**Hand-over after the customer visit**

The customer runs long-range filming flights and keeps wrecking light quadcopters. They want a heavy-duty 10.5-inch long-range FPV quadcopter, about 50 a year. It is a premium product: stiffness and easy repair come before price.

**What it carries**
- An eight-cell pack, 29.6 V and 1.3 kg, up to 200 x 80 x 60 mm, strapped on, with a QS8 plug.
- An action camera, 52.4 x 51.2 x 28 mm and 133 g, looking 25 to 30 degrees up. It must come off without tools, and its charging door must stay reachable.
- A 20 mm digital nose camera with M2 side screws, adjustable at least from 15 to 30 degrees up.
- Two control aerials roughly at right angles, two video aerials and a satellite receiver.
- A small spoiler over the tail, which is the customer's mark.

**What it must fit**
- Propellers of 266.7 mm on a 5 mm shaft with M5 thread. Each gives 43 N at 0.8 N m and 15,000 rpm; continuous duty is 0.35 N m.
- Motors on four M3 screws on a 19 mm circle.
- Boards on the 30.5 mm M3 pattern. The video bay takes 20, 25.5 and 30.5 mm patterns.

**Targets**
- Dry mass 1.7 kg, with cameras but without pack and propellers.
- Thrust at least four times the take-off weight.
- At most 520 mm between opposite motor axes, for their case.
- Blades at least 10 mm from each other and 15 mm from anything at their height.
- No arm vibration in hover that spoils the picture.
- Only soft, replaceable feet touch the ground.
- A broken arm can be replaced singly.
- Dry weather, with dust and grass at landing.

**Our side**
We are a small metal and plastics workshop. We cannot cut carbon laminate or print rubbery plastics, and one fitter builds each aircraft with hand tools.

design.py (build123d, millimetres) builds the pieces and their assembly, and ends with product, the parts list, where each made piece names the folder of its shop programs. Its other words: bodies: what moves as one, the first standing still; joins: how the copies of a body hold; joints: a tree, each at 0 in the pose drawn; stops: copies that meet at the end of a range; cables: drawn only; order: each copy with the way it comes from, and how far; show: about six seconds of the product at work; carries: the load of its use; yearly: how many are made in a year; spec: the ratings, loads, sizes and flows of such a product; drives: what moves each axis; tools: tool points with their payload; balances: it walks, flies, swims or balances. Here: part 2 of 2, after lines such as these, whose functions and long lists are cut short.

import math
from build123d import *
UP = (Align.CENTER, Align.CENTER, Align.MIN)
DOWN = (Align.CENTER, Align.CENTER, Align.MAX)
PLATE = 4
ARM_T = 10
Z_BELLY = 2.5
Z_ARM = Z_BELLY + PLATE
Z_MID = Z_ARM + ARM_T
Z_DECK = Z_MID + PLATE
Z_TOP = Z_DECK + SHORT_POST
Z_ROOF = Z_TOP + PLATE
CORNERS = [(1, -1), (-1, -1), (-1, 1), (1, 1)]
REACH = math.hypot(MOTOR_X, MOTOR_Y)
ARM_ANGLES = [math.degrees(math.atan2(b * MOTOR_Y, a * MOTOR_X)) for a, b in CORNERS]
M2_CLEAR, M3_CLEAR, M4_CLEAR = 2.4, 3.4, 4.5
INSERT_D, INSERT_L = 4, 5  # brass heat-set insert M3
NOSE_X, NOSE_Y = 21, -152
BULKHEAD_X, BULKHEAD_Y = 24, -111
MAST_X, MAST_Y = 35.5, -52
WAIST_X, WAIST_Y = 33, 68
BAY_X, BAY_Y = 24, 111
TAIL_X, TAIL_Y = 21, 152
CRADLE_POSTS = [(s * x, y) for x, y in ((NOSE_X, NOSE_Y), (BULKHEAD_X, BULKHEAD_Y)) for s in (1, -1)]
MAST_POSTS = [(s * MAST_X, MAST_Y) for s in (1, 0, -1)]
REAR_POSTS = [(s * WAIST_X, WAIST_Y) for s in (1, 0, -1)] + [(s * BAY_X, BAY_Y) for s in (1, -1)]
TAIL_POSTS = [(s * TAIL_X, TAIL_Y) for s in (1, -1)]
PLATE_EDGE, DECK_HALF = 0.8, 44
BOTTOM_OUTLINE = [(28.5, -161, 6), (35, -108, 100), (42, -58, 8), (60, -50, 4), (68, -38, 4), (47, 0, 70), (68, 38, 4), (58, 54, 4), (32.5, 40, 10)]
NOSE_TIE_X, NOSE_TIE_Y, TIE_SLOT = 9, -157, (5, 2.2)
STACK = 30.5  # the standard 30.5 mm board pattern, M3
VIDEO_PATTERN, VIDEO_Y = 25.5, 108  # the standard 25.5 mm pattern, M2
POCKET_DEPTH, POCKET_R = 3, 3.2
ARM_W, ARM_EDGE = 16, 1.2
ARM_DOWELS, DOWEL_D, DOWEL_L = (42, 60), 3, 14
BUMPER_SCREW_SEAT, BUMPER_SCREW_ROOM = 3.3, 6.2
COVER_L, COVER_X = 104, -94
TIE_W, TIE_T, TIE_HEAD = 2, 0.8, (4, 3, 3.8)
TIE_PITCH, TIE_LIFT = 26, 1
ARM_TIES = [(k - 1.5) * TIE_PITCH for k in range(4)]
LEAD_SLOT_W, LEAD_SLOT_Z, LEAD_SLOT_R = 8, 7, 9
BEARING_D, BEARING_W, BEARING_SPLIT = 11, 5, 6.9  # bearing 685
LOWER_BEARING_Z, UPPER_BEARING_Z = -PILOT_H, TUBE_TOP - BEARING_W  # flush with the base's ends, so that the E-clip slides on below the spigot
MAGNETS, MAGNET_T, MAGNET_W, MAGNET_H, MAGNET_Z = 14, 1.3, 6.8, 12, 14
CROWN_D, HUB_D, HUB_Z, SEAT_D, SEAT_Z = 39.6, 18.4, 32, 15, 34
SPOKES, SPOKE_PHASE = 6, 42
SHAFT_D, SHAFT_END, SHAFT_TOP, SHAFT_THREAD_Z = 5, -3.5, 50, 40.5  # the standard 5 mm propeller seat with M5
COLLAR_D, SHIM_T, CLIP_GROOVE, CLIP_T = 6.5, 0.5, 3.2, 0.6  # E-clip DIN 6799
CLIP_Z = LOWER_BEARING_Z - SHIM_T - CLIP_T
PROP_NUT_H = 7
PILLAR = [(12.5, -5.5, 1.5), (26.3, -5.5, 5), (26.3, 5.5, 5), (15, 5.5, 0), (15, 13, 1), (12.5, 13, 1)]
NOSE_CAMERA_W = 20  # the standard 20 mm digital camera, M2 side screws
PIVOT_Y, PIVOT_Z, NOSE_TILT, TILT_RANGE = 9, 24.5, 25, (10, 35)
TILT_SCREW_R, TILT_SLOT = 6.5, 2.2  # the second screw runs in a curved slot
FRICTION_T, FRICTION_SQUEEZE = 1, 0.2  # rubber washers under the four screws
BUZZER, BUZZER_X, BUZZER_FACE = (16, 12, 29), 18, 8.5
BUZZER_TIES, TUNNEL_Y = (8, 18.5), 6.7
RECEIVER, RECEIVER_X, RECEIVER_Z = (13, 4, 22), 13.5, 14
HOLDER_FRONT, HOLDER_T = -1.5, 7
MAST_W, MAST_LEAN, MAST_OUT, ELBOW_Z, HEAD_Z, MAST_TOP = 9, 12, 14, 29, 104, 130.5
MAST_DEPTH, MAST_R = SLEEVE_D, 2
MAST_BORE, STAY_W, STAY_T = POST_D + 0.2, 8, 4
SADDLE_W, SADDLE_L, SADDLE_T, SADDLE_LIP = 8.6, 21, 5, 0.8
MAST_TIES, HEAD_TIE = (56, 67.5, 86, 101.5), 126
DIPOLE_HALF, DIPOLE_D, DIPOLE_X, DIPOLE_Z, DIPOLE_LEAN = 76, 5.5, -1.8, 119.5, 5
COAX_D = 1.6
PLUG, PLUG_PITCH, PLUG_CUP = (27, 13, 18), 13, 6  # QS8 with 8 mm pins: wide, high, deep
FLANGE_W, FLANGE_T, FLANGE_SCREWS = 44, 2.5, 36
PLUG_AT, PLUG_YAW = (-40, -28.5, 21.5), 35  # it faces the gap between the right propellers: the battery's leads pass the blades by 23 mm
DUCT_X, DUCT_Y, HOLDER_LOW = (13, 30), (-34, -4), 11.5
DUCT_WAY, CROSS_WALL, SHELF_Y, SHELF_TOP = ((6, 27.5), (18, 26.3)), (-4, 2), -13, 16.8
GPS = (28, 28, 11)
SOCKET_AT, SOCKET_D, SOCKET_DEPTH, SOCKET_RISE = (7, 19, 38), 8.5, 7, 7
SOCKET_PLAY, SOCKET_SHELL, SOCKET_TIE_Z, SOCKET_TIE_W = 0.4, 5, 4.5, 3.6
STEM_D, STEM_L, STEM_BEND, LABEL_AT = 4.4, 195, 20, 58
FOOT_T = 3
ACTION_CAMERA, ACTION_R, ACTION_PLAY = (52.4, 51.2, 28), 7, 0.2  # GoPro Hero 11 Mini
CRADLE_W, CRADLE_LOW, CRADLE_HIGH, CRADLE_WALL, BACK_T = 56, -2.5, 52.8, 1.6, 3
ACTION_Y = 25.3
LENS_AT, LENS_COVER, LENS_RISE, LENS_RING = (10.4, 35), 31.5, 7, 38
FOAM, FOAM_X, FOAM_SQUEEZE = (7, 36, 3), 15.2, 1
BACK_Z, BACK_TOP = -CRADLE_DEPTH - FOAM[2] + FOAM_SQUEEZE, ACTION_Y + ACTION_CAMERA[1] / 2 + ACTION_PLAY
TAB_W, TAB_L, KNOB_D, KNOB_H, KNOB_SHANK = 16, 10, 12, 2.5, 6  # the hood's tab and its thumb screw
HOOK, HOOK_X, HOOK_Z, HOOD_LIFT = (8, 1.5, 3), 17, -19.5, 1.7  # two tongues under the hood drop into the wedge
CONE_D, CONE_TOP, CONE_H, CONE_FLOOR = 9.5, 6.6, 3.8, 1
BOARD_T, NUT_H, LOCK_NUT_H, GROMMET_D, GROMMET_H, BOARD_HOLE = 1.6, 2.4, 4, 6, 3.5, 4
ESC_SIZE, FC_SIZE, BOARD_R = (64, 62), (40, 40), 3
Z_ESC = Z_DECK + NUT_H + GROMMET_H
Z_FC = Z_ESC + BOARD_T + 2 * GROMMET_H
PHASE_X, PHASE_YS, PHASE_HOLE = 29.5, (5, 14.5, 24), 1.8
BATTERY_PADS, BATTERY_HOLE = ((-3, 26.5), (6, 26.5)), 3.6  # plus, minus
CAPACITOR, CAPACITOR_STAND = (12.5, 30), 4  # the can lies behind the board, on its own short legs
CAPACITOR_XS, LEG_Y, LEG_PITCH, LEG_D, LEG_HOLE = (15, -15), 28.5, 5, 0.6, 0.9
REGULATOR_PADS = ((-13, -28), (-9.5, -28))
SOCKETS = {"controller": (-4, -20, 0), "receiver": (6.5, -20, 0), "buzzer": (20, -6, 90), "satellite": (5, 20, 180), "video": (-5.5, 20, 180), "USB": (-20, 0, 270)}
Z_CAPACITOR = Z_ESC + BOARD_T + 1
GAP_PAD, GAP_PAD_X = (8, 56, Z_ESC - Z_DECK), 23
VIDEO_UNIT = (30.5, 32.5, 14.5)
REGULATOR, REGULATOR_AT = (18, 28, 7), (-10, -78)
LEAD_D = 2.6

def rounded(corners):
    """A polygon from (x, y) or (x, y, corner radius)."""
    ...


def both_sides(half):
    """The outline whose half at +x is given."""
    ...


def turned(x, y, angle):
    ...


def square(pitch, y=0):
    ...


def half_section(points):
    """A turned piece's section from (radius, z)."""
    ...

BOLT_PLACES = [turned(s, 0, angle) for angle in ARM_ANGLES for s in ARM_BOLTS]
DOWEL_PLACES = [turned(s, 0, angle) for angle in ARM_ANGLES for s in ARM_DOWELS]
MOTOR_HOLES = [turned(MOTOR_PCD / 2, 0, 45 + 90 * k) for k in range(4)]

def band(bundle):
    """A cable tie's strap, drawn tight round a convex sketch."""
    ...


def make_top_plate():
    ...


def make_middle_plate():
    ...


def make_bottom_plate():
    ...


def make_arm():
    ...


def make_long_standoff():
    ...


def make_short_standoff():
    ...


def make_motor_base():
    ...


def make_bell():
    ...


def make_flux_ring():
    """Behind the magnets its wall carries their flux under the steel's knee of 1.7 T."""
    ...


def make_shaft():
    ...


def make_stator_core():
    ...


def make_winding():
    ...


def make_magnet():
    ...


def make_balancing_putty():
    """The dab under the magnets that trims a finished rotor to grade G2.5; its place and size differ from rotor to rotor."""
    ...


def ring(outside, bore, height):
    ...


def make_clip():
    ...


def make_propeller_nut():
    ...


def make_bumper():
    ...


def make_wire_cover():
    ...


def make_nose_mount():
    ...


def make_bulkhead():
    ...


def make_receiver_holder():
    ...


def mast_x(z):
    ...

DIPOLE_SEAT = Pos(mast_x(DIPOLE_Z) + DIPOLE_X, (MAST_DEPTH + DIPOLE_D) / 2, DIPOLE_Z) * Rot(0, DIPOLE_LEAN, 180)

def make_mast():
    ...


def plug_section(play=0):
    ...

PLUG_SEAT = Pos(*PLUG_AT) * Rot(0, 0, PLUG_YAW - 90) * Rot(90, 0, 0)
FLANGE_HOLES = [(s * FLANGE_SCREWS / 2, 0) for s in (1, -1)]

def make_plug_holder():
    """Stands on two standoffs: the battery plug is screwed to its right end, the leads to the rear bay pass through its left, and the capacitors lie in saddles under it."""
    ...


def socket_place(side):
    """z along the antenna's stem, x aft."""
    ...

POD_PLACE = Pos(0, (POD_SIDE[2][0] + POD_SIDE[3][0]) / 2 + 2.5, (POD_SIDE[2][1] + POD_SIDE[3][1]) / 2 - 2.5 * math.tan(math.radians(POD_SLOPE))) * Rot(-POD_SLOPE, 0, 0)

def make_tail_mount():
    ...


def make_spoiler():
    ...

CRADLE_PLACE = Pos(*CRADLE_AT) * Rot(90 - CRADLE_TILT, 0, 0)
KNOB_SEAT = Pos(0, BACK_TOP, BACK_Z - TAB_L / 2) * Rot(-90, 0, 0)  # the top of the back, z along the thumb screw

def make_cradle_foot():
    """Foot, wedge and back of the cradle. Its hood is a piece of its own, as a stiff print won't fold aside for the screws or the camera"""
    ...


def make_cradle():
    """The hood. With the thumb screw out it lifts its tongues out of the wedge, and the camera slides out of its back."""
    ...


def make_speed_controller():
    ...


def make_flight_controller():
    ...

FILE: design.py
# Bought units

def make_action_camera():
    width, height, depth = ACTION_CAMERA
    front = LENS_RISE + CRADLE_WALL - 1
    with BuildPart() as camera:
        with BuildSketch():
            with Locations((0, ACTION_Y)):
                RectangleRounded(width, height, ACTION_R)
        extrude(amount=-depth)
        chamfer(camera.faces().sort_by(Axis.Z)[0].edges(), 0.8)
        with BuildSketch():
            with Locations(LENS_AT):
                RectangleRounded(LENS_COVER, LENS_COVER, ACTION_R)
        extrude(amount=front)
        with BuildSketch(Plane.XY.offset(front)):
            with Locations(LENS_AT):
                RectangleRounded(25, 25, 3)
        extrude(amount=-1, mode=Mode.SUBTRACT)
        with Locations((*LENS_AT, front - 1)):
            Torus(10.6, 0.5)
            Cone(7, 9.5, 1.5, align=DOWN, mode=Mode.SUBTRACT)
        with Locations((0, ACTION_Y + 2, -depth)):  # cooling fins
            with GridLocations(3.5, 0, 6, 1):
                Box(1.6, 24, 1.5, align=DOWN)
    return camera.part


def lens(diameter, rise):
    with BuildPart() as glass:
        Cylinder(diameter / 2, rise, align=UP)
        fillet(glass.edges().sort_by(Axis.Z)[-1], rise - 0.1)
    return glass.part


def make_nose_camera():
    """z along the lens, the origin on the tilt axis."""
    with BuildPart() as camera:
        with BuildSketch(Plane.XY.offset(-7)):
            RectangleRounded(NOSE_CAMERA_W, NOSE_CAMERA_W, 3)
        extrude(amount=12)
        revolve(half_section([(0, 5), (8, 5), (8, 9.5), (9.6, 10.5), (9.6, 13), (9, 13.5), (7, 13.5), (5.5, 12), (0, 12)]), Axis.Z)
        for side in (1, -1):
            with Locations(*[Plane((side * NOSE_CAMERA_W / 2, y, 0), z_dir=(side, 0, 0)) for y in (0, TILT_SCREW_R)]):
                Cylinder(1, 4, align=DOWN, mode=Mode.SUBTRACT)
    return camera.part


def make_video_unit():
    width, length, height = VIDEO_UNIT
    with BuildPart() as unit:
        with BuildSketch():
            RectangleRounded(width, length, 2.5)
        extrude(amount=height)
        with Locations((0, 0, height)):
            with GridLocations(3, 0, 7, 1):
                Box(1.4, length - 6, 1.2, align=DOWN, mode=Mode.SUBTRACT)
        with Locations(*square(VIDEO_PATTERN)):
            Cylinder(1, 5, align=UP, mode=Mode.SUBTRACT)
    return unit.part


def block(size, radius):
    with BuildPart() as unit:
        Box(*size, align=UP)
        fillet(unit.edges().filter_by(Axis.Z), radius)
    return unit.part


def make_buzzer():
    with BuildPart() as buzzer:
        add(block(BUZZER, 2))
        with Locations((0, 0, BUZZER[2])):
            Cylinder(4.5, 3, align=UP)
            with Locations((0, 0, 3)):
                Hole(1, 2)
    return buzzer.part


def make_satellite_module():
    with BuildPart() as module:
        add(block((*GPS[:2], GPS[2] - 4), 1))
        with Locations((0, 0, GPS[2] - 4)):
            add(block((25, 25, 4), 2))
    return module.part


def make_capacitor():
    """The can lies along y; the origin is between the bends of its legs."""
    with BuildPart() as can:
        with Locations(Pos(0, CAPACITOR_STAND) * Rot(-90, 0, 0)):
            Cylinder(CAPACITOR[0] / 2, CAPACITOR[1], align=UP)
        fillet(can.edges().filter_by(GeomType.CIRCLE), 0.8)
        for x in (LEG_PITCH / 2, -LEG_PITCH / 2):
            with BuildLine() as leg:
                FilletPolyline((x, 0, Z_ESC - Z_CAPACITOR - 1), (x, 0, 0), (x, CAPACITOR_STAND + 1, 0), radius=LEG_D)
            with BuildSketch(Plane(leg.line @ 0, z_dir=leg.line % 0)):
                Circle(LEG_D / 2)
            sweep(path=leg.line)
    return can.part


def make_battery_plug():
    """z along the pins; flange and mouth lie above z = 0, body and solder cups below."""
    with BuildPart() as plug:
        extrude(plug_section(), -PLUG[2])
        with BuildSketch():
            RectangleRounded(FLANGE_W, PLUG[1], 2)
            with Locations(*FLANGE_HOLES):
                Circle(M3_CLEAR / 2, mode=Mode.SUBTRACT)
        extrude(amount=FLANGE_T)
        extrude(Pos(0, 0, FLANGE_T) * plug_section(-1), -15, mode=Mode.SUBTRACT)
        with GridLocations(PLUG_PITCH, 0, 2, 1):
            Cylinder(8 / 2, PLUG[2], align=DOWN)
            Cylinder(7 / 2, PLUG[2] + PLUG_CUP, align=DOWN)
    return plug.part


def make_dipole():
    """z along the whips, the lead's stem along +x."""
    r = DIPOLE_D / 2
    half = [(r, 12), (1.6, 15), (1.1, 17), (1.1, DIPOLE_HALF - 13), (1.5, DIPOLE_HALF - 12), (1.5, DIPOLE_HALF)]
    with BuildPart() as dipole:
        revolve(half_section([(0, -DIPOLE_HALF)] + [(a, -z) for a, z in reversed(half)] + half + [(0, DIPOLE_HALF)]), Axis.Z)
        with Locations(Plane.YZ):
            Cone(r - 0.1, 1.5, 11, align=UP)
    return dipole.part


def stem_place(length):
    """A place along the video antenna's curved stem, from the socket's middle."""
    radius = (STEM_L - SOCKET_RISE) / math.radians(STEM_BEND)
    angle = (length - SOCKET_RISE) / radius
    return Pos(radius * (1 - math.cos(angle)), 0, SOCKET_RISE + radius * math.sin(angle)) * Rot(0, math.degrees(angle), 0)


def make_video_antenna():
    with BuildPart() as antenna:
        with Locations((0, 0, -SOCKET_DEPTH)):
            Cylinder(STEM_D / 2, SOCKET_DEPTH + SOCKET_RISE, align=UP)
        with BuildSketch(Plane.XY.offset(SOCKET_RISE)):
            Circle(STEM_D / 2)
        revolve(axis=Axis(((STEM_L - SOCKET_RISE) / math.radians(STEM_BEND), 0, SOCKET_RISE), (0, 1, 0)), revolution_arc=STEM_BEND)
        cap = stem_place(STEM_L)
        revolve(cap * half_section([(0, -2), (3.5, -2), (3.5, 0), (7.5, 0, 1.5), (12.5, 17.5, 2.5), (9, 22.5, 4), (0, 22.5)]), Axis(cap))
        revolve(cap * half_section([(11, 14), (13, 13), (13, 15)]), Axis(cap), mode=Mode.SUBTRACT)  # the seam of its lid
    return antenna.part


def make_antenna_label():
    with BuildPart() as label:
        with BuildSketch():
            Circle(STEM_D / 2 + 0.35)
            Rectangle(16, 0.5, align=(Align.MIN, Align.CENTER))
            Circle(STEM_D / 2 + 0.03, mode=Mode.SUBTRACT)
        extrude(amount=5, both=True)
    return label.part


def tie(bundle, head_at, head_angle, width=TIE_W):
    with BuildPart() as strap:
        extrude(band(bundle), width / 2, both=True)
        with Locations(Pos(*head_at) * Rot(0, 0, head_angle)):
            Box(TIE_HEAD[1], TIE_HEAD[0], TIE_HEAD[2] + width - TIE_W, align=(Align.MIN, Align.CENTER, Align.CENTER))
    return strap.part


def make_arm_tie():
    return tie(both_sides([(ARM_W / 2, 0, 0.1), (ARM_W / 2, ARM_T - 0.3, 1), (ARM_W / 2 - 1.3, ARM_T + TIE_LIFT, 0.5)]), (0, 0), -90)


def make_buzzer_tie():
    w, near, far = BUZZER[0] / 2, TUNNEL_Y - BUZZER_FACE, BUZZER[1]
    return tie(both_sides([(w, near, 0.1), (w, far, 2)]), (w, far - 3), 0)


def make_mast_tie():
    w, d = MAST_W / 2 * math.cos(math.radians(MAST_LEAN)), MAST_DEPTH / 2
    return tie(both_sides([(0, -d - COAX_D - 0.6, 1.5), (w, -d, 2), (w, d, MAST_R - 0.1)]), (0.5 - w, d - 0.5), 135)


def make_head_tie():
    """Round the mast and the saddle; it bears on the dipole's hub."""
    w, d = MAST_W / 2 * math.cos(math.radians(MAST_LEAN)), MAST_DEPTH / 2
    hub = (on_mast(HEAD_TIE).inverse() * MAST_DIPOLE * Pos(0, 0, HEAD_TIE - DIPOLE_Z)).position
    side, lip = SADDLE_W / 2 + 0.3, hub.Y + SADDLE_LIP + 0.1
    return tie(rounded([(w, -d, 1.1), (w, d, 0.8), (hub.X + side, lip, 0.2), (hub.X, hub.Y + 3.1, DIPOLE_D / 2), (hub.X - side, lip, 0.2),
                        (hub.X - side, lip - SADDLE_T - 0.2, 0.2), (-w, -d, 1)]), (hub.X - side / 2, lip + 1.3), 115)


def make_socket_tie():
    shell, stem = SOCKET_D / 2, STEM_D / 2
    with BuildSketch() as bundle:
        Circle(shell)
        split(bisect_by=Plane.YZ, keep=Keep.BOTTOM)
        Circle(stem)
        x, y = turned(stem, 0, math.degrees(math.asin(stem / shell)))
        add(rounded([(0, -shell), (x, -y), (x, y), (0, shell)]))
    return tie(bundle.sketch, (stem, 0), 0, SOCKET_TIE_W)


NOSE_DIPOLE_Y, NOSE_DIPOLE_Z = BOTTOM_OUTLINE[0][1] - DIPOLE_D / 2, Z_ARM - PLATE_EDGE


def make_nose_tie():
    """Across the dipole, x pointing aft from its axis."""
    r, slot = DIPOLE_D / 2, NOSE_TIE_Y - TIE_SLOT[1] / 2 - NOSE_DIPOLE_Y
    return tie(rounded([(-r, r, r - 0.05), (0.6, r, r), (slot, PLATE_EDGE, 0.1), (slot, PLATE_EDGE - PLATE, 0.1), (-r, PLATE_EDGE - PLATE, r - 0.05)]), (4, 1.7), 70)


def make_cone_washer():
    with BuildPart() as washer:
        revolve(half_section([(1.6, 0), (CONE_D / 2, 0), (CONE_D / 2, 0.5), (CONE_TOP / 2, CONE_H), (2.85, CONE_H), (2.85, CONE_FLOOR), (1.6, CONE_FLOOR)]), Axis.Z)
    return washer.part


def screw(kind, d, length):
    """A "cap", "button" or "sunk" screw; the face that bears is at z = 0, a sunk head's top likewise."""
    head, high, key = {("cap", 2): (3.8, 2, 1.5), ("cap", 3): (5.5, 3, 2.5), ("button", 3): (5.7, 1.65, 2),
                       ("sunk", 3): (6.72, 0, 2), ("sunk", 4): (8.96, 0, 2.5)}[kind, d]
    r, h = d / 2, head / 2
    crown = {"cap": [(h, 0), (h, high - 0.3), (h - 0.3, high)], "sunk": [(h, 0)]}.get(kind, [(h, 0), (h, 0.25), (0.8 * h, 0.7 * high), (0.5 * h, high)])
    with BuildPart() as part:
        revolve(half_section([(0, -length), (r - 0.3, -length), (r, 0.3 - length), (r, r - h if kind == "sunk" else 0), *crown, (0, high)]), Axis.Z)
        with BuildSketch(Plane.XY.offset(high)):
            RegularPolygon(key / 2, 6, major_radius=False)
        extrude(amount=-key / 2, mode=Mode.SUBTRACT)
    return part.part


def stack_nut(height):
    """An M3 nut; what stands above the hexagon is a lock nut's collar."""
    with BuildPart() as nut:
        with BuildSketch():
            RegularPolygon(5.5 / 2, 6, major_radius=False)
        extrude(amount=NUT_H)
        Cylinder(2.5, height, align=UP)
        Hole(3 / 2)
    return nut.part


def make_grommet():
    """The board lies in its groove, from z = 0 up."""
    flange, neck, top = GROMMET_D / 2, BOARD_HOLE / 2, BOARD_T + GROMMET_H
    with BuildPart() as grommet:
        revolve(half_section([(1.5, -GROMMET_H), (flange, -GROMMET_H, 0.5), (flange, 0), (neck, 0), (neck, BOARD_T), (flange, BOARD_T), (flange, top, 0.5), (1.5, top)]), Axis.Z)
    return grommet.part


def make_dowel():
    with BuildPart() as pin:
        Cylinder(DOWEL_D / 2, DOWEL_L, align=UP)
        chamfer(pin.edges().filter_by(GeomType.CIRCLE), 0.3)
    return pin.part


def make_insert():
    with BuildPart() as insert:
        Cylinder(INSERT_D / 2, INSERT_L, align=DOWN)
        Hole(3 / 2)
    return insert.part


def make_thumb_screw():
    with BuildPart() as knob:
        Cylinder(KNOB_D / 2, KNOB_H, align=UP)
        chamfer(knob.edges().filter_by(GeomType.CIRCLE), 0.3)
        with PolarLocations(KNOB_D / 2, 24):
            Box(0.6, 0.6, KNOB_H, rotation=(0, 0, 45), align=UP, mode=Mode.SUBTRACT)
        Cylinder(3 / 2, KNOB_SHANK, align=DOWN)
    return knob.part


# Places
FLIP = Rot(180, 0, 0)
ARMS = [Rot(0, 0, angle) * Pos(REACH, 0, 0) for angle in ARM_ANGLES]
MOTORS = [arm * Pos(0, 0, Z_MID) for arm in ARMS]
ROTORS = [motor * Rot(0, 0, SPOKE_PHASE - angle) for motor, angle in zip(MOTORS, ARM_ANGLES)]
NOSE = Pos(0, NOSE_Y, Z_ARM)
NOSE_CAMERA = NOSE * Pos(0, PIVOT_Y, PIVOT_Z) * Rot(90 - NOSE_TILT, 0, 0)
BUZZER_PLACE = Pos(BUZZER_X, BULKHEAD_Y + BUZZER_FACE, Z_ARM)
MAST = Pos(MAST_X, MAST_Y, Z_ARM)
MAST_DIPOLE = MAST * DIPOLE_SEAT
NOSE_DIPOLE = Pos(0, NOSE_DIPOLE_Y, NOSE_DIPOLE_Z) * Rot(-15, -90, 0)
RECEIVER_PLACE = Pos(RECEIVER_X, MAST_Y + HOLDER_FRONT + RECEIVER[1] / 2 - 1, Z_ARM + RECEIVER_Z - RECEIVER[2] / 2)
HOLDER = Pos(0, WAIST_Y, Z_DECK)
PLUG_PLACE = HOLDER * PLUG_SEAT
TAIL = Pos(0, TAIL_Y, Z_DECK)
ANTENNAS = [TAIL * socket_place(side) for side in (1, -1)]
CRADLE = Pos(0, NOSE_Y, Z_ROOF) * CRADLE_PLACE
ACTION = CRADLE * Pos(0, 0, -CRADLE_WALL)


def on_mast(z):
    return MAST * Pos(mast_x(z), 0, z) * Rot(0, MAST_LEAN, 0)


def at_height(places, z):
    return [Pos(x, y, z) for x, y in places]


if __name__ == "__main__":
    arm, bumper, cover, arm_tie = make_arm(), make_bumper(), make_wire_cover(), make_arm_tie()
    long_post, short_post, dowel, insert = make_long_standoff(), make_short_standoff(), make_dowel(), make_insert()
    plain_nut, lock_nut, friction_washer = stack_nut(NUT_H), stack_nut(LOCK_NUT_H), ring(5, 2.2, FRICTION_T)
    putty, capacitor, gap_pad, foam = make_balancing_putty(), make_capacitor(), block(GAP_PAD, 0.5), block(FOAM, 0.5)
    base, core, winding, bell, flux_ring = make_motor_base(), make_stator_core(), make_winding(), make_bell(), make_flux_ring()
    shaft, magnet, clip, prop_nut, shim = make_shaft(), make_magnet(), make_clip(), make_propeller_nut(), ring(COLLAR_D, SHAFT_D + 0.1, SHIM_T)
    outer_ring, inner_ring = ring(BEARING_D, BEARING_SPLIT, BEARING_W), ring(BEARING_SPLIT, SHAFT_D, BEARING_W)
    grommet, cone, socket_tie, motor_screw = make_grommet(), make_cone_washer(), make_socket_tie(), screw("cap", 3, 16)
    dipole, antenna, label = make_dipole(), make_video_antenna(), make_antenna_label()
    mast_tie, nose_tie, buzzer_tie = make_mast_tie(), make_nose_tie(), make_buzzer_tie()
    arm_bolt, bumper_screw, post_screw, stack_screw = screw("sunk", 4, 18), screw("cap", 3, 20), screw("button", 3, 10), screw("button", 3, 30)
    deck_screw, cone_screw, plug_screw = screw("sunk", 3, 10), screw("cap", 3, 14), screw("button", 3, 8)
    camera_screw, video_screw = screw("cap", 2, 8), screw("cap", 2, 5)
    bearings = [motor * Pos(0, 0, z) for motor in MOTORS for z in (LOWER_BEARING_Z, UPPER_BEARING_Z)]
    cheeks = [NOSE_CAMERA * Rot(0, side * 90, 0) * Pos(0, y, PILLAR[3][0]) for side in (1, -1) for y in (0, TILT_SCREW_R)]
    cones = at_height(CRADLE_POSTS + TAIL_POSTS, Z_ROOF + FOOT_T)
    assembly = Compound(children=[
        Pos(0, 0, Z_BELLY) * make_bottom_plate(),  # Bottom plate-1
        Pos(0, 0, Z_MID) * make_middle_plate(),  # Middle plate-1
        Pos(0, 0, Z_TOP) * make_top_plate(),  # Top plate-1
        *[place * Pos(0, 0, Z_ARM) * arm for place in ARMS],  # Arm
        *[place * dowel for place in at_height(DOWEL_PLACES, Z_ARM + (ARM_T - DOWEL_L) / 2)],  # Arm dowel
        *[place * FLIP * arm_bolt for place in at_height(BOLT_PLACES, Z_BELLY)],  # Arm bolt
        *[place * long_post for place in at_height(CRADLE_POSTS + MAST_POSTS, Z_ARM)],  # Long standoff
        *[place * short_post for place in at_height(REAR_POSTS + TAIL_POSTS, Z_DECK)],  # Short standoff
        *[place * FLIP * post_screw for place in at_height(REAR_POSTS + TAIL_POSTS, Z_MID)],  # Standoff screw
        *[place * FLIP * deck_screw for place in at_height(CRADLE_POSTS + MAST_POSTS, Z_BELLY)],  # Belly screw
        *[place * deck_screw for place in at_height(MAST_POSTS + REAR_POSTS, Z_ROOF)],  # Deck screw
        *[place * cone for place in cones],  # Cone washer
        *[place * Pos(0, 0, CONE_FLOOR) * cone_screw for place in cones],  # Cone screw
        *[place * bumper for place in ARMS],  # Bumper
        *[place * Pos(x, y, BUMPER_SCREW_SEAT) * FLIP * bumper_screw for place in ARMS for x, y in MOTOR_HOLES[::2]],  # Bumper screw
        *[place * Pos(x, y, Z_ARM) * FLIP * motor_screw for place in ARMS for x, y in MOTOR_HOLES[1::2]],  # Motor screw
        *[place * Pos(COVER_X, 0, 0) * cover for place in MOTORS],  # Wire cover
        *[place * Pos(COVER_X + x, 0, Z_ARM) * Plane.YZ.location * arm_tie for place in ARMS for x in ARM_TIES],  # Arm tie
        *[place * base for place in MOTORS],  # Motor base
        *[place * core for place in MOTORS],  # Stator core
        *[place * winding for place in MOTORS],  # Stator winding
        *[place * outer_ring for place in bearings],  # Bearing outer ring
        *[place * inner_ring for place in bearings],  # Bearing inner ring
        *[place * shaft for place in ROTORS],  # Shaft
        *[place * bell for place in ROTORS],  # Bell
        *[place * flux_ring for place in ROTORS],  # Flux ring
        *[place * Rot(0, 0, k * 360 / MAGNETS) * Pos(0, 0, MAGNET_Z) * magnet for place in ROTORS for k in range(MAGNETS)],  # Magnet
        *[place * putty for place in ROTORS],  # Balancing putty
        *[place * Pos(0, 0, LOWER_BEARING_Z - SHIM_T) * shim for place in ROTORS],  # Shim
        *[place * Pos(0, 0, CLIP_Z) * clip for place in ROTORS],  # E-clip
        *[place * Pos(0, 0, SHAFT_TOP - PROP_NUT_H) * prop_nut for place in ROTORS],  # Propeller nut
        *[place * FLIP * stack_screw for place in at_height(square(STACK), Z_MID)],  # Stack screw
        *[place * plain_nut for place in at_height(square(STACK), Z_DECK)],  # Stack nut
        *[place * grommet for z in (Z_ESC, Z_FC) for place in at_height(square(STACK), z)],  # Grommet
        *[place * lock_nut for place in at_height(square(STACK), Z_FC + BOARD_T + GROMMET_H)],  # Stack lock nut
        Pos(0, 0, Z_ESC) * make_speed_controller(),  # Speed controller-1
        Pos(0, 0, Z_FC) * make_flight_controller(),  # Flight controller-1
        *[Pos(side * GAP_PAD_X, 0, Z_DECK) * gap_pad for side in (1, -1)],  # Gap pad
        *[Pos(x, LEG_Y, Z_CAPACITOR) * capacitor for x in CAPACITOR_XS],  # Capacitor
        HOLDER * make_plug_holder(),  # Plug holder-1
        PLUG_PLACE * make_battery_plug(),  # Battery plug-1
        *[PLUG_PLACE * Pos(x, y) * insert for x, y in FLANGE_HOLES],  # Plug insert
        *[PLUG_PLACE * Pos(x, y, FLANGE_T) * plug_screw for x, y in FLANGE_HOLES],  # Plug screw
        Pos(*REGULATOR_AT, Z_ARM) * block(REGULATOR, 2),  # Regulator-1
        Pos(0, VIDEO_Y, Z_DECK) * make_video_unit(),  # Video transmitter-1
        *[place * FLIP * video_screw for place in at_height(square(VIDEO_PATTERN, VIDEO_Y), Z_MID + POCKET_DEPTH)],  # Transmitter screw
        NOSE * make_nose_mount(),  # Nose mount-1
        NOSE_CAMERA * make_nose_camera(),  # Nose camera-1
        NOSE_CAMERA * Pos(0, 0, 12) * lens(9, 1.2),  # Nose camera lens-1
        *[place * friction_washer for place in cheeks],  # Camera washer
        *[place * Pos(0, 0, FRICTION_T - FRICTION_SQUEEZE) * camera_screw for place in cheeks],  # Camera screw
        Pos(0, BULKHEAD_Y, Z_ARM) * make_bulkhead(),  # Bulkhead-1
        BUZZER_PLACE * Pos(0, BUZZER[1] / 2, 0) * make_buzzer(),  # Buzzer-1
        *[BUZZER_PLACE * Pos(0, 0, z) * buzzer_tie for z in BUZZER_TIES],  # Buzzer tie
        Pos(0, MAST_Y, Z_ARM) * make_receiver_holder(),  # Receiver holder-1
        RECEIVER_PLACE * block(RECEIVER, 0.5),  # Receiver-1
        MAST * make_mast(),  # Mast-1
        *[place * dipole for place in (MAST_DIPOLE, NOSE_DIPOLE)],  # Dipole
        *[on_mast(z) * mast_tie for z in MAST_TIES],  # Mast tie
        on_mast(HEAD_TIE) * make_head_tie(),  # Head tie-1
        *[Pos(side * NOSE_TIE_X, NOSE_DIPOLE_Y, NOSE_DIPOLE_Z) * Plane.YZ.location * nose_tie for side in (1, -1)],  # Nose tie
        TAIL * make_tail_mount(),  # Tail mount-1
        TAIL * POD_PLACE * Pos(0, 0, -GPS[2]) * make_satellite_module(),  # Satellite module-1
        *[place * antenna for place in ANTENNAS],  # Video antenna
        *[place * Pos(0, 0, SOCKET_TIE_Z) * socket_tie for place in ANTENNAS],  # Socket tie
        *[place * stem_place(LABEL_AT) * Rot(0, 0, 110) * label for place in ANTENNAS],  # Antenna label
        Pos(0, TAIL_Y, Z_ROOF) * make_spoiler(),  # Spoiler-1
        Pos(0, NOSE_Y, Z_ROOF) * make_cradle_foot(),  # Cradle foot-1
        CRADLE * make_cradle(),  # Cradle-1
        CRADLE * KNOB_SEAT * insert,  # Cradle insert-1
        CRADLE * KNOB_SEAT * Pos(0, 0, CRADLE_HIGH - BACK_TOP) * make_thumb_screw(),  # Cradle screw-1
        *[CRADLE * Pos(side * FOAM_X, ACTION_Y, BACK_Z) * foam for side in (1, -1)],  # Cradle foam
        ACTION * make_action_camera(),  # Action camera-1
        ACTION * Pos(*LENS_AT, LENS_RISE + CRADLE_WALL - 3.5) * lens(10, 1.4),  # Action camera lens-1
    ])


def made(name, material, finish):
    return {name: {"folder": name.lower().replace(" ", "_"), "material": material, "finish": finish}}


def unit(name, finish, material, grams, **more):
    return {"bought": name, "finish": finish, "material": material, "grams": grams, **more}


def tapped(d, pitch, start, end):
    return {"male": False, "d": d, "pitch": pitch, "from": list(start), "to": list(end)}


ORANGE, GRAPHITE, BLACK = "#ff8a14 plastic", "#35363c anodised aluminium", "black plastic"
STATOR = "wound outrunner stator 3611, 12 teeth, 700 rpm/V, 34 V 60 A"
VIDEO_ANTENNA = "long-stem capped antenna 5.8 GHz with its flag"
NOSE_UNIT, ACTION_UNIT = "digital FPV camera 20 mm, with 350 mm extension cable", "action camera GoPro Hero 11 Black Mini"
pieces = {}
for name in ("Bottom plate", "Middle plate", "Top plate", "Arm"):
    pieces |= made(name, "aluminium 7075-T6", GRAPHITE)
for name in ("Wire cover", "Nose mount", "Bulkhead", "Receiver holder"):
    pieces |= made(name, "PETG", ORANGE)
for name in ("Mast", "Spoiler", "Plug holder", "Tail mount", "Cradle foot", "Cradle"):
    pieces |= made(name, "PA12", ORANGE)
pieces |= {
    **made("Bumper", "TPU", ORANGE),
    **made("Long standoff", "aluminium 6061-T6", "#a01820 anodised aluminium"),

    **made("Short standoff", "aluminium 6061-T6", "#8a858c anodised aluminium"),
    **made("Motor base", "aluminium 6061-T6", "#16161a anodised aluminium"),
    **made("Bell", "aluminium 7075-T6", "#2a2a32 anodised aluminium"),
    **made("Flux ring", "mild steel S235", "#222228 paint"),
    **made("Shaft", "stainless steel 420", "stainless steel"),
    **made("Speed controller", "FR4", BLACK),
    **made("Flight controller", "FR4", BLACK),
    "Stator core": unit(STATOR, "dark grey paint", "electrical steel", 42),
    "Stator winding": unit(STATOR, "copper", "copper", 20),
    "Magnet": unit(f"arc magnet N52H {MAGNET_W} x {MAGNET_H} x {MAGNET_T}", "nickel", "neodymium", 0.8),
    "Balancing putty": unit("epoxy balancing putty", "#2a6fd0 plastic", "epoxy", 0.02),
    "Bearing outer ring": {"bought": "BEARING 685"},
    "Bearing inner ring": {"bought": "BEARING 685"},
    "Shim": unit("shim ring 5 x 6.5 x 0.5", "brass", "brass", 0.05),
    "E-clip": {"bought": "DIN6799 3.2"},
    "Propeller nut": unit("flanged lock nut M5", "#20202a anodised aluminium", "aluminium", 0.8, threads=[tapped(5, 0.8, (0, 0, 0), (0, 0, PROP_NUT_H))]),
    "Arm dowel": {"bought": "ISO2338 3x14"},
    "Arm bolt": {"bought": "ISO10642 M4x18", "finish": "blackened steel"},
    "Belly screw": {"bought": "ISO10642 M3x10", "finish": "blackened steel"},
    "Standoff screw": {"bought": "ISO7380 M3x10", "finish": "blackened steel"},
    "Deck screw": {"bought": "ISO10642 M3x10", "finish": "blackened steel"},
    "Cone screw": {"bought": "ISO4762 M3x14", "finish": "blackened steel"},
    "Motor screw": {"bought": "ISO4762 M3x16", "finish": "blackened steel"},
    "Bumper screw": {"bought": "ISO4762 M3x20", "finish": "blackened steel"},
    "Stack screw": {"bought": "ISO7380 M3x30"},
    "Stack nut": {"bought": "ISO4032 M3"},
    "Stack lock nut": {"bought": "ISO10511 M3"},
    "Transmitter screw": {"bought": "ISO4762 M2x5"},
    "Camera screw": {"bought": "ISO4762 M2x8", "finish": "blackened steel"},
    "Camera washer": unit("rubber washer 2.2 x 5 x 1", "black rubber", "rubber EPDM", 0.02),
    "Cradle screw": unit("knurled thumb screw DIN 653 M3 x 6", "blackened steel", "steel", 2.4,
                         threads=[{"male": True, "d": 3, "pitch": 0.5, "from": [0, 0, 0], "to": [0, 0, -KNOB_SHANK]}]),
    "Cradle insert": {"bought": "INSERT M3x5"},
    "Cradle foam": unit("self-adhesive foam strip 7 x 3, 36 long", "black rubber", "foam", 0.15),
    "Plug insert": {"bought": "INSERT M3x5"},
    "Plug screw": {"bought": "ISO7380 M3x8", "finish": "blackened steel"},
    "Gap pad": unit("soft self-adhesive thermal gap pad 6 W/mK, 8 x 56, 6.5 thick before it is squeezed", "#55565c plastic", "silicone", 8.5),
    "Cone washer": unit("conical cup washer M3", "aluminium", "aluminium", 0.3),
    "Grommet": unit("silicone stack grommet M3, hole 4, 8.6 long", "#2a9fd0 plastic", "silicone", 0.2),
    "Arm tie": unit("cable tie 2 x 100", BLACK, "PA6", 0.2),
    "Mast tie": unit("cable tie 2 x 100", BLACK, "PA6", 0.15),
    "Head tie": unit("cable tie 2 x 100", BLACK, "PA6", 0.15),
    "Nose tie": unit("cable tie 2 x 100", BLACK, "PA6", 0.1),
    "Socket tie": unit("cable tie 3.6 x 100", BLACK, "PA6", 0.2),
    "Buzzer tie": unit("cable tie 2 x 100, yellow", "#e8e030 plastic", "PA6", 0.2),
    "Capacitor": unit("low-ESR electrolytic capacitor 680 uF 50 V, 12.5 x 30", BLACK, "aluminium", 5.5),
    "Battery plug": unit("QS8 anti-spark battery plug with flange, 110 A, 300 A peak", BLACK, "PA6", 20),
    "Regulator": unit("sleeved step-down regulator, 9 to 55 V in, 12 V 3 A out", BLACK, "FR4", 6),
    "Receiver": unit("diversity radio receiver 868 MHz, 5 V 0.1 A", "#6b4a35 plastic", "FR4", 3),
    "Buzzer": unit("lost-model buzzer 5 V 0.1 A", BLACK, "ABS", 6),
    "Satellite module": unit("satellite module with compass, 5 V 0.05 A", "#c9b79c plastic", "FR4", 12),
    "Video transmitter": unit("digital video transmitter 5.8 GHz, 7 to 26 V 14 W", "grey anodised aluminium", "aluminium", 28,
                              threads=[tapped(2, 0.4, (x, y, 0), (x, y, 5)) for x, y in square(VIDEO_PATTERN)]),
    "Nose camera": unit(NOSE_UNIT, "#2c2c30 plastic", "aluminium", 8,
                        threads=[tapped(2, 0.4, (s * NOSE_CAMERA_W / 2, y, 0), (s * (NOSE_CAMERA_W / 2 - 4), y, 0)) for s in (1, -1) for y in (0, TILT_SCREW_R)]),
    "Nose camera lens": unit(NOSE_UNIT, "#0c0c18 plastic", "glass", 0.5),
    "Action camera": unit(ACTION_UNIT, "#26262b plastic", "PC", 132),
    "Action camera lens": unit(ACTION_UNIT, "#0c0c18 plastic", "glass", 1),
    "Dipole": unit("T dipole antenna 868 MHz", BLACK, "PVC", 3.5),
    "Video antenna": unit(VIDEO_ANTENNA, "#34343c plastic", "ABS", 12),
    "Antenna label": unit(VIDEO_ANTENNA, "#f4dde6 plastic", "PET", 0.05),
}


def copies(name, count, first=1):
    return [f"{name}-{k}" for k in range(first, first + count)]


def share(name, each, motor):
    """The copies that belong to motor 1 to 4."""
    return copies(name, each, each * (motor - 1) + 1)


def put(names, way=(0, 0, 1), travel=30):
    return {"put": names if isinstance(names, list) else [names], "from": list(way), "travel": travel}


def tied(names):
    return {"put": names, "in_place": "tied"}


def spot(place, x=0, y=0, z=0):
    return [round(v, 3) for v in (place * Pos(x, y, z)).position]


def way(place, x=0, y=0, z=1):
    return [round(v, 5) for v in (place * Pos(x, y, z)).position - place.position]


BELOW, AHEAD = (0, 0, -1), (0, -1, 0)
ROTOR_NAMES = ["front left rotor", "front right rotor", "rear right rotor", "rear left rotor"]
SPINS = (-1, 1, -1, 1)
THRUST = 43  # newtons of a 10.5 inch propeller at the peak torque
bodies, joins, joints, drives, motor_steps = {"frame": []}, [], [], [], []
for n, (name, motor, rotor) in enumerate(zip(ROTOR_NAMES, MOTORS, ROTORS), 1):
    outers, inners, magnets = share("Bearing outer ring", 2, n), share("Bearing inner ring", 2, n), share("Magnet", MAGNETS, n)
    bodies[name] = [f"{piece}-{n}" for piece in ("Shaft", "Bell", "Flux ring", "Balancing putty", "Shim", "E-clip", "Propeller nut")] + inners + magnets
    joints.append({"name": name, "type": "hinge", "on": "frame", "moves": name, "at": spot(motor), "axis": [0, 0, 1]})
    # 0.0136 N m per ampere: 26 A rated, 59 A peak; 15,000 rpm
    drives.append({"joint": name, "by": [f"Stator core-{n}", f"Flux ring-{n}"], "rated": 0.35, "peak": 0.8, "speed": 90000, "brake": False})
    joins += [[outer, f"Motor base-{n}", "press"] for outer in outers]
    # The shaft is a light press fit in the inner rings. It enters the upper one against a tube that reaches up through the empty lower seat;
    # the lower bearing then goes in under a flat punch on both its rings, so that no press force passes through the balls
    joins += [[inner, f"Shaft-{n}", "press"] for inner in inners]
    # The ring is pressed over the bell's spigot with retaining compound; its magnets, glued between the bell's teeth, key it
    joins += [[piece, f"Flux ring-{n}", "glue"] for piece in magnets + [f"Bell-{n}", f"Balancing putty-{n}"]]
    joins += [[f"Stator core-{n}", f"Motor base-{n}", "glue"], [f"Shaft-{n}", f"Bell-{n}", "press"], [f"Flux ring-{n}", f"Bell-{n}", "press"], [f"E-clip-{n}", f"Shaft-{n}", "snap"]]
    joins += [[strap, f"{piece}-{n}", "tie"] for strap in share("Arm tie", 4, n) for piece in ("Arm", "Wire cover")]
    motor_steps += [
        {"group": f"bell {n}", "steps": [put(f"Bell-{n}"), put(f"Shaft-{n}", BELOW), put(f"Flux ring-{n}", BELOW, 35), put(magnets, BELOW, 35),
                                         put(f"Balancing putty-{n}", BELOW, 10)]},
        {"group": f"motor {n}", "steps": [put(f"Motor base-{n}"), put([outers[1], inners[1]], travel=10), put([f"Stator core-{n}", f"Stator winding-{n}"], travel=25),
                                          put(f"@bell {n}", travel=35), put([outers[0], inners[0]], BELOW, 10),
                                          put(f"Shim-{n}", BELOW, 6), put(f"E-clip-{n}", way(rotor, -1, 0, 0), 20)]},
        put(f"@motor {n}", travel=20)]
TILTS = [end - NOSE_TILT for end in TILT_RANGE]
bodies["nose camera"] = ["Nose camera-1", "Nose camera lens-1"] + copies("Camera screw", 4) + copies("Camera washer", 4)
joints.append({"name": "camera tilt", "type": "hinge", "on": "frame", "moves": "nose camera", "at": spot(NOSE_CAMERA), "axis": [-1, 0, 0],
               "range": TILTS, "holds_by": ["Camera washer-2", "Nose mount-1"]})
# The camera's screws are set in it with thread lock, squeezing their rubber washers by a fifth, and turn with it
joins += [[side_screw, "Nose camera-1", "glue"] for side_screw in copies("Camera screw", 4)]
joins += [[dowel, f"Arm-{n}", "press"] for n in range(1, 5) for dowel in share("Arm dowel", 2, n)]
joins += [[insert, "Plug holder-1", "press"] for insert in copies("Plug insert", 2)] + [["Cradle insert-1", "Cradle foot-1", "press"]]
joins += [[strap, piece, "tie"] for strap in copies("Buzzer tie", 2) for piece in ("Buzzer-1", "Bulkhead-1")]
joins += [[strap, piece, "tie"] for strap in copies("Nose tie", 2) for piece in ("Dipole-2", "Bottom plate-1")]
joins += [[strap, "Mast-1", "tie"] for strap in copies("Mast tie", 4) + ["Head tie-1"]] + [["Head tie-1", "Dipole-1", "tie"]]
joins += [[f"Socket tie-{k}", piece, "tie"] for k in (1, 2) for piece in ("Tail mount-1", f"Video antenna-{k}")]
joins += [[can, "Speed controller-1", "solder"] for can in copies("Capacitor", 2)]
joins += [[f"{camera} lens-1", f"{camera}-1", "glue"] for camera in ("Nose camera", "Action camera")]
joins += [[f"{piece}-{k}", on, "glue"] for k in (1, 2) for piece, on in (("Capacitor", "Plug holder-1"), ("Cradle foam", "Cradle foot-1"), ("Gap pad", "Middle plate-1"))]
joins += [["Regulator-1", "Bottom plate-1", "glue"], ["Receiver-1", "Receiver holder-1", "glue"], ["Satellite module-1", "Tail mount-1", "glue"]]

# Frame, motor and transmitter screws are set with medium thread lock, which is no piece
# The propeller nuts are parked on their threads, held by their nylon inserts, until propellers go under them.
order = [
    {"group": "deck", "steps": [put("Middle plate-1"), put(copies("Stack screw", 4), BELOW), put(copies("Stack nut", 4), travel=25),
                                put(copies("Short standoff", 7), travel=10), put(copies("Standoff screw", 7), BELOW, 15),
                                put("Video transmitter-1", travel=40), put(copies("Transmitter screw", 4), BELOW, 12)]},
    *[{"group": f"arm {n}", "steps": [put(f"Arm-{n}"), put(share("Arm dowel", 2, n), travel=15)]} for n in range(1, 5)],
    put("Bottom plate-1"), *[put(f"@arm {n}", travel=15) for n in range(1, 5)], put("@deck", travel=20), put(copies("Arm bolt", 8), BELOW, 25),
    put(copies("Long standoff", 7), travel=10), put(copies("Belly screw", 7), BELOW, 15),
    *motor_steps, put(copies("Motor screw", 8), BELOW, 25), put(copies("Bumper", 4), BELOW, 25), put(copies("Bumper screw", 8), BELOW, 25),
    {"group": "power board", "steps": [put("Speed controller-1"), put(copies("Capacitor", 2), travel=10), put(copies("Grommet", 4), travel=10)]},
    put(copies("Gap pad", 2), travel=35), put("@power board", travel=35),
    {"group": "control board", "steps": [put("Flight controller-1"), put(copies("Grommet", 4, 5), travel=10)]}, put("@control board", travel=25),
    put(copies("Stack lock nut", 4), travel=10),
    put(copies("Wire cover", 4), travel=15), tied(copies("Arm tie", 16)), put("Regulator-1", travel=50),
    {"group": "supply", "steps": [put("Plug holder-1"), put(copies("Plug insert", 2), way(PLUG_PLACE), 10), put("Battery plug-1", way(PLUG_PLACE)),
                                  put(copies("Plug screw", 2), way(PLUG_PLACE), 12)]}, put("@supply", travel=35),
    {"group": "radio", "steps": [put("Receiver holder-1"), put("Receiver-1", AHEAD, 10)]}, put("@radio", travel=50), put("Mast-1", travel=50),
    {"group": "bulkhead", "steps": [put("Bulkhead-1"), put("Buzzer-1", (0, 1, 0), 10), tied(copies("Buzzer tie", 2))]}, put("@bulkhead", travel=50),
    {"group": "nose", "steps": [put("Nose mount-1"), put(["Nose camera-1", "Nose camera lens-1"], AHEAD, 30),
                                *[put(copies(name, 2, first), (side, 0, 0), 15) for first, side in ((1, 1), (3, -1)) for name in ("Camera washer", "Camera screw")]]}, put("@nose", travel=50),
    {"group": "tail", "steps": [put("Tail mount-1"), put("Satellite module-1", way(POD_PLACE), 15)]}, put("@tail", travel=45),
    put("Top plate-1", travel=10), put(copies("Deck screw", 8), travel=15),
    {"group": "foot", "steps": [put("Cradle foot-1"), put("Cradle insert-1", way(CRADLE * KNOB_SEAT), 10), put(copies("Cradle foam", 2), way(CRADLE), 10)]},
    put("@foot", travel=15), put("Spoiler-1", travel=15), put(copies("Cone washer", 6), travel=60), put(copies("Cone screw", 6), travel=70),
    {"group": "hood", "steps": [put("Cradle-1"), put(["Action camera-1", "Action camera lens-1"], way(CRADLE, z=-1), 45)]},
    {"put": ["@hood"], "path": [way(CRADLE, 0, HOOD_LIFT, 0), way(CRADLE, z=40)]},
    put("Cradle screw-1", way(CRADLE * KNOB_SEAT), 14),
    *[put([f"Video antenna-{k}", f"Antenna label-{k}"], way(place), 18) for k, place in enumerate(ANTENNAS, 1)], tied(copies("Socket tie", 2)),
    put("Dipole-1", (0, 1, 0), 10), tied(["Head tie-1"]), tied(copies("Mast tie", 4)), put("Dipole-2", AHEAD, 10), tied(copies("Nose tie", 2)),
    put(copies("Propeller nut", 4), travel=12),
]


def cable(d, finish, *stations):
    """Through (point, direction) on the frame, or (point, direction, body)."""
    return {"d": d, "finish": finish, "through": [[s[2] if len(s) > 2 else "frame", list(s[0]), list(s[1])] for s in stations]}


def at_socket(name, aside=0):
    x, y, angle = SOCKETS[name]
    dx, dy = turned(aside, 0, angle)
    return (x + dx, y + dy, Z_FC + BOARD_T + 1.2), (*turned(0, -1, angle), 0)


def through_duct(x, z):
    return [((x, WAIST_Y + y, Z_DECK + z), Y) for y in (DUCT_Y[0] + 6, CROSS_WALL[1])]


def phase_leads(motor, a, b):
    leads, inward = [], way(motor, -1, 0, 0)
    for k, pad_y in enumerate(PHASE_YS):
        across = (k - 1) * LEAD_D * a * b
        arch = spot(motor, COVER_X - COVER_L / 2 - 16, 1.4 * across - a * b, 13)
        bow, pad = (a * (48 - 3 * k), b * (17 + 6.5 * k), Z_ESC + 5.5), (a * PHASE_X, b * pad_y, Z_ESC + BOARD_T)
        leads.append(cable(LEAD_D, RUBBER, (spot(motor, -12.4, across, LEAD_SLOT_Z + 1.8), inward), (spot(motor, -17, across, LEAD_SLOT_Z + 1.8), inward),
                           (spot(motor, COVER_X + COVER_L / 2, across, 3.2), inward), (spot(motor, COVER_X - COVER_L / 2 + 8, across, 3.2), inward),
                           (spot(motor, COVER_X - COVER_L / 2, across, 4), way(motor, -1, 0, 0.3)),
                           (arch, way(motor, -1, (k - 2) * 0.25 * a * b, 0.4)), (bow, (-a * (0.6 + 0.4 * k), -b, 0)), (pad, (-a, -0.3 * b, -0.7))))
    return leads


RUBBER, RED, WHITE, YELLOW = "black rubber", "red rubber", "white rubber", "yellow rubber"
X, Y, Z = (1, 0, 0), (0, 1, 0), (0, 0, 1)
ESC_TOP, Z_PLUG, Z_UNDER_STAY = Z_ESC + BOARD_T, Z_DECK + PLUG_AT[2], Z_TOP - STAY_T - 3
CUPS = [spot(PLUG_PLACE, s * PLUG_PITCH / 2, 0, -PLUG[2] - PLUG_CUP) for s in (1, -1)]
VIDEO_FRONT, VIDEO_BACK = VIDEO_Y - VIDEO_UNIT[1] / 2, VIDEO_Y + VIDEO_UNIT[1] / 2
REG_X, REG_BACK, RX_FRONT = REGULATOR_AT[0], REGULATOR_AT[1] + REGULATOR[1] / 2, MAST_Y + HOLDER_FRONT - 1
ARCH_X, COAX_Y = -MAST_X / 2, -(MAST_DEPTH + COAX_D) / 2 - 0.1
MAST_DOWN = (-math.tan(math.radians(MAST_LEAN)), 0, -1)

# Rails
#   Battery, 29.6 V (33.6 V full), 14 A in hover at 3 kg, 55 A at rated torque, 200 A in bursts: QS8 plug (110 A, 300 A peak), two 10 AWG leads,
#   speed controller with two capacitors and a suppressor on it. No main fuse, which would drop the aircraft: the four motor processors read the
#   battery's current and voltage, hold the motors to 25.5 V (15,000 rpm at 59 A), and cut their duty above 200 A.
#   Each motor: one bridge of the speed controller, 26 A rated and 59 A peak, three 16 AWG leads. No brake and no encoder: the idle phase is sensed.
#   12 V, 1.2 A: the regulator, fed from the speed controller through a 2 A fuse, supplies the video transmitter, and that the nose camera through its cable.
#   5 V, 0.4 A: the flight controller's converter, fed by the eight-wire harness through a 1 A fuse, supplies receiver (UART 1), satellite module (UART 3, I2C) and buzzer.
#   3.3 V, 0.15 A: processor, gyro, barometer and log memory on the flight controller. The video transmitter listens on UART 4.
#   Stop: the receiver's arming channel stops the four motor signals; pulling the plug cuts every rail. The action camera has its own cell.
cables = [lead for motor, corner in zip(MOTORS, CORNERS) for lead in phase_leads(motor, *corner)] + [
    cable(5, RED, (CUPS[0], (0.8, -0.55, -0.1)), ((*BATTERY_PADS[0], ESC_TOP), (0.1, -0.6, -0.8))),
    cable(5, RUBBER, (CUPS[1], X), ((-3, 50, Z_PLUG - 0.5), (0.65, -0.75, -0.1)), ((*BATTERY_PADS[1], ESC_TOP), (0.1, -0.6, -0.8))),
    *[cable(0.9, colour, ((k - 3.5, -ESC_SIZE[1] / 2, ESC_TOP + 1.2), AHEAD), ((k - 5, -36, ESC_TOP + 6), Z), (at_socket("controller", k - 3.5)[0], Y))
      for k, colour in enumerate([RED, RUBBER, YELLOW, YELLOW] + 4 * [WHITE])],
    *[cable(1.4, colour, ((*pad, ESC_TOP), (-0.3, -0.6, 1)), ((ARCH_X + k, -38, ESC_TOP + 2), (0, -1, -0.8)), ((ARCH_X + k, MAST_Y, Z_ARM + 10), (0, -1, -0.5)),
            ((REG_X - 4 + k, REG_BACK, Z_ARM + 3.5), AHEAD)) for k, colour, pad in zip((-1, 1), (RED, RUBBER), REGULATOR_PADS)],
    *[cable(1.4, colour, ((REG_X + k, REG_BACK, Z_ARM + 5), (0, 0.3, 1)), ((REG_X + k, -61, Z_ARM + 26), (0, 0.2, 1)), ((REG_X + k, -48, Z_UNDER_STAY), (0.1, 1, 0.2)),
            ((7 + k, 8, Z_TOP - 5), (0.4, 1, 0)), *through_duct(23.5 + k, 24.8), ((9 + k, VIDEO_FRONT, Z_DECK + 10), (-0.3, 1, -0.4))) for k, colour in ((-1, RED), (1, RUBBER))],
    cable(2, WHITE, at_socket("video"), ((1, 29, Z_DECK + 22), (1, 0.5, 0.3)), *through_duct(14, 23), ((-3, VIDEO_FRONT, Z_DECK + 8), (-0.3, 1, -0.3))),
    cable(2.4, RUBBER, (spot(NOSE_CAMERA, z=-7), way(NOSE_CAMERA, z=-1), "nose camera"), ((0, -124, Z_ARM + 8), (0, 0.7, -1)), ((-1.5, BULKHEAD_Y, Z_ARM + 3), Y),
          ((-22, -92, Z_ARM + 2), (-0.4, 1, 0)), ((-21, MAST_Y, Z_ARM + 11), (0, 1, 0.6)), ((-19, -33, Z_FC + 2), (0.2, 0.7, 1)), ((-9, -14, Z_TOP - 7), (0.4, 1, 0)),
          ((6, 18, Z_TOP - 7), (0.55, 1, 0)), *through_duct(18.5, 23.5), ((3, VIDEO_FRONT, Z_DECK + 10), (-0.3, 1, -0.3))),
    *[cable(0.9, colour, at_socket("receiver", k), ((12 + k, -48, Z_UNDER_STAY), AHEAD), ((13 + k, -62, Z_ARM + 30), BELOW), ((RECEIVER_X + k, RX_FRONT, Z_ARM + 20), Y))
      for k, colour in zip((-1.5, -0.5, 0.5, 1.5), (RED, RUBBER, WHITE, YELLOW))],
    *[cable(0.9, colour, at_socket("buzzer", k), ((25 + k, -20, Z_TOP - 7), AHEAD), ((20 + k, MAST_Y, Z_UNDER_STAY), AHEAD),
            ((BUZZER_X + k, BULKHEAD_Y + BUZZER_FACE + BUZZER[1], Z_ARM + 25), AHEAD)) for k, colour in ((-0.5, RED), (0.5, RUBBER))],
    cable(2.4, WHITE, at_socket("satellite"), *through_duct(21, 20), ((18, BAY_Y, Z_DECK + 5), (0, 1, -0.1)), ((17.5, VIDEO_BACK, Z_DECK + 6), (-0.1, 1, 0)),
          ((0, TAIL_Y + 8, Z_DECK + 10), Y), (spot(TAIL * POD_PLACE, 0, -GPS[1] / 2, 2.5 - GPS[2]), way(POD_PLACE, 0, 1, 0))),
    *[cable(COAX_D, RUBBER, ((side * 6, VIDEO_BACK, Z_DECK + 10), Y), (spot(Pos(0, 0, -8) * place, z=-SOCKET_DEPTH), Z), (spot(place, z=-SOCKET_DEPTH), Z))
      for side, place in zip((1, -1), ANTENNAS)],
    cable(COAX_D, RUBBER, (spot(MAST_DIPOLE, 11), way(MAST_DIPOLE, 1, 0.4, -0.7)), (spot(MAST, mast_x(113) - 13.5, -1, 113), (0.2, -1, -1)),
          (spot(on_mast(MAST_TIES[-1]), -0.5, COAX_Y), (0.2, 0, -1)), *[(spot(on_mast(z), 0, COAX_Y), MAST_DOWN) for z in (MAST_TIES[-2], MAST_TIES[0])],
          (spot(MAST, 2, -7, 40), (-1, -0.1, 0)),
          ((21, -61, Z_ARM + 28), (-0.4, 0, -1)), ((RECEIVER_X + 4, RX_FRONT, Z_ARM + 15), Y)),
    cable(COAX_D, RUBBER, (spot(NOSE_DIPOLE, 11), way(NOSE_DIPOLE, 1, 0, 0)), ((4, -149, Z_ARM + 13), (0.3, 1, -0.6)), ((7, -128, Z_ARM + 2), Y), ((3, BULKHEAD_Y, Z_ARM + 1.5), Y),
          ((5, -80, Z_ARM + 2), Y), ((RECEIVER_X, RX_FRONT, Z_ARM + 7), Y)),
]


def spun(turns):
    return {name: sense * 360 * turns for name, sense in zip(ROTOR_NAMES, SPINS)}


product = {
    "name": "10.5-inch long-range FPV quadcopter", "yearly": 50,
    "pieces": pieces, "bodies": bodies, "joins": joins, "joints": joints, "drives": drives, "cables": cables, "order": order,
    "stops": [{"joint": "camera tilt", "at": end, "between": ["Camera screw-2", "Nose mount-1"]} for end in TILTS],
    "balances": True,
    "tools": [{"on": "Top plate-1", "at": [0, 0, Z_ROOF], "payload_kg": 1.3}],
    "carries": [{"on": ["Top plate-1"], "newtons": 75}],  # the 1.3 kg battery at full throttle
    "show": [{"move": {"camera tilt": TILTS[0]}, "seconds": 0.7}, {"move": {"camera tilt": TILTS[1]}, "seconds": 0.8},
             {"move": spun(1), "seconds": 1.5}, {"move": {**spun(7), "camera tilt": 0}, "seconds": 3, "steady": True}],
    "spec": {"grams": 1700, "volts": 29.6, "mates": [["Shaft-1", "M5"], ["Arm-1", "PCD 19"], ["Middle plate-1", "holes 30.5"]],
             "loads": [{"on": f"Shaft-{n}", "newtons": THRUST, "way": [0, 0, 1], "at": spot(motor, z=SEAT_Z)} for n, motor in enumerate(MOTORS, 1)]},
}
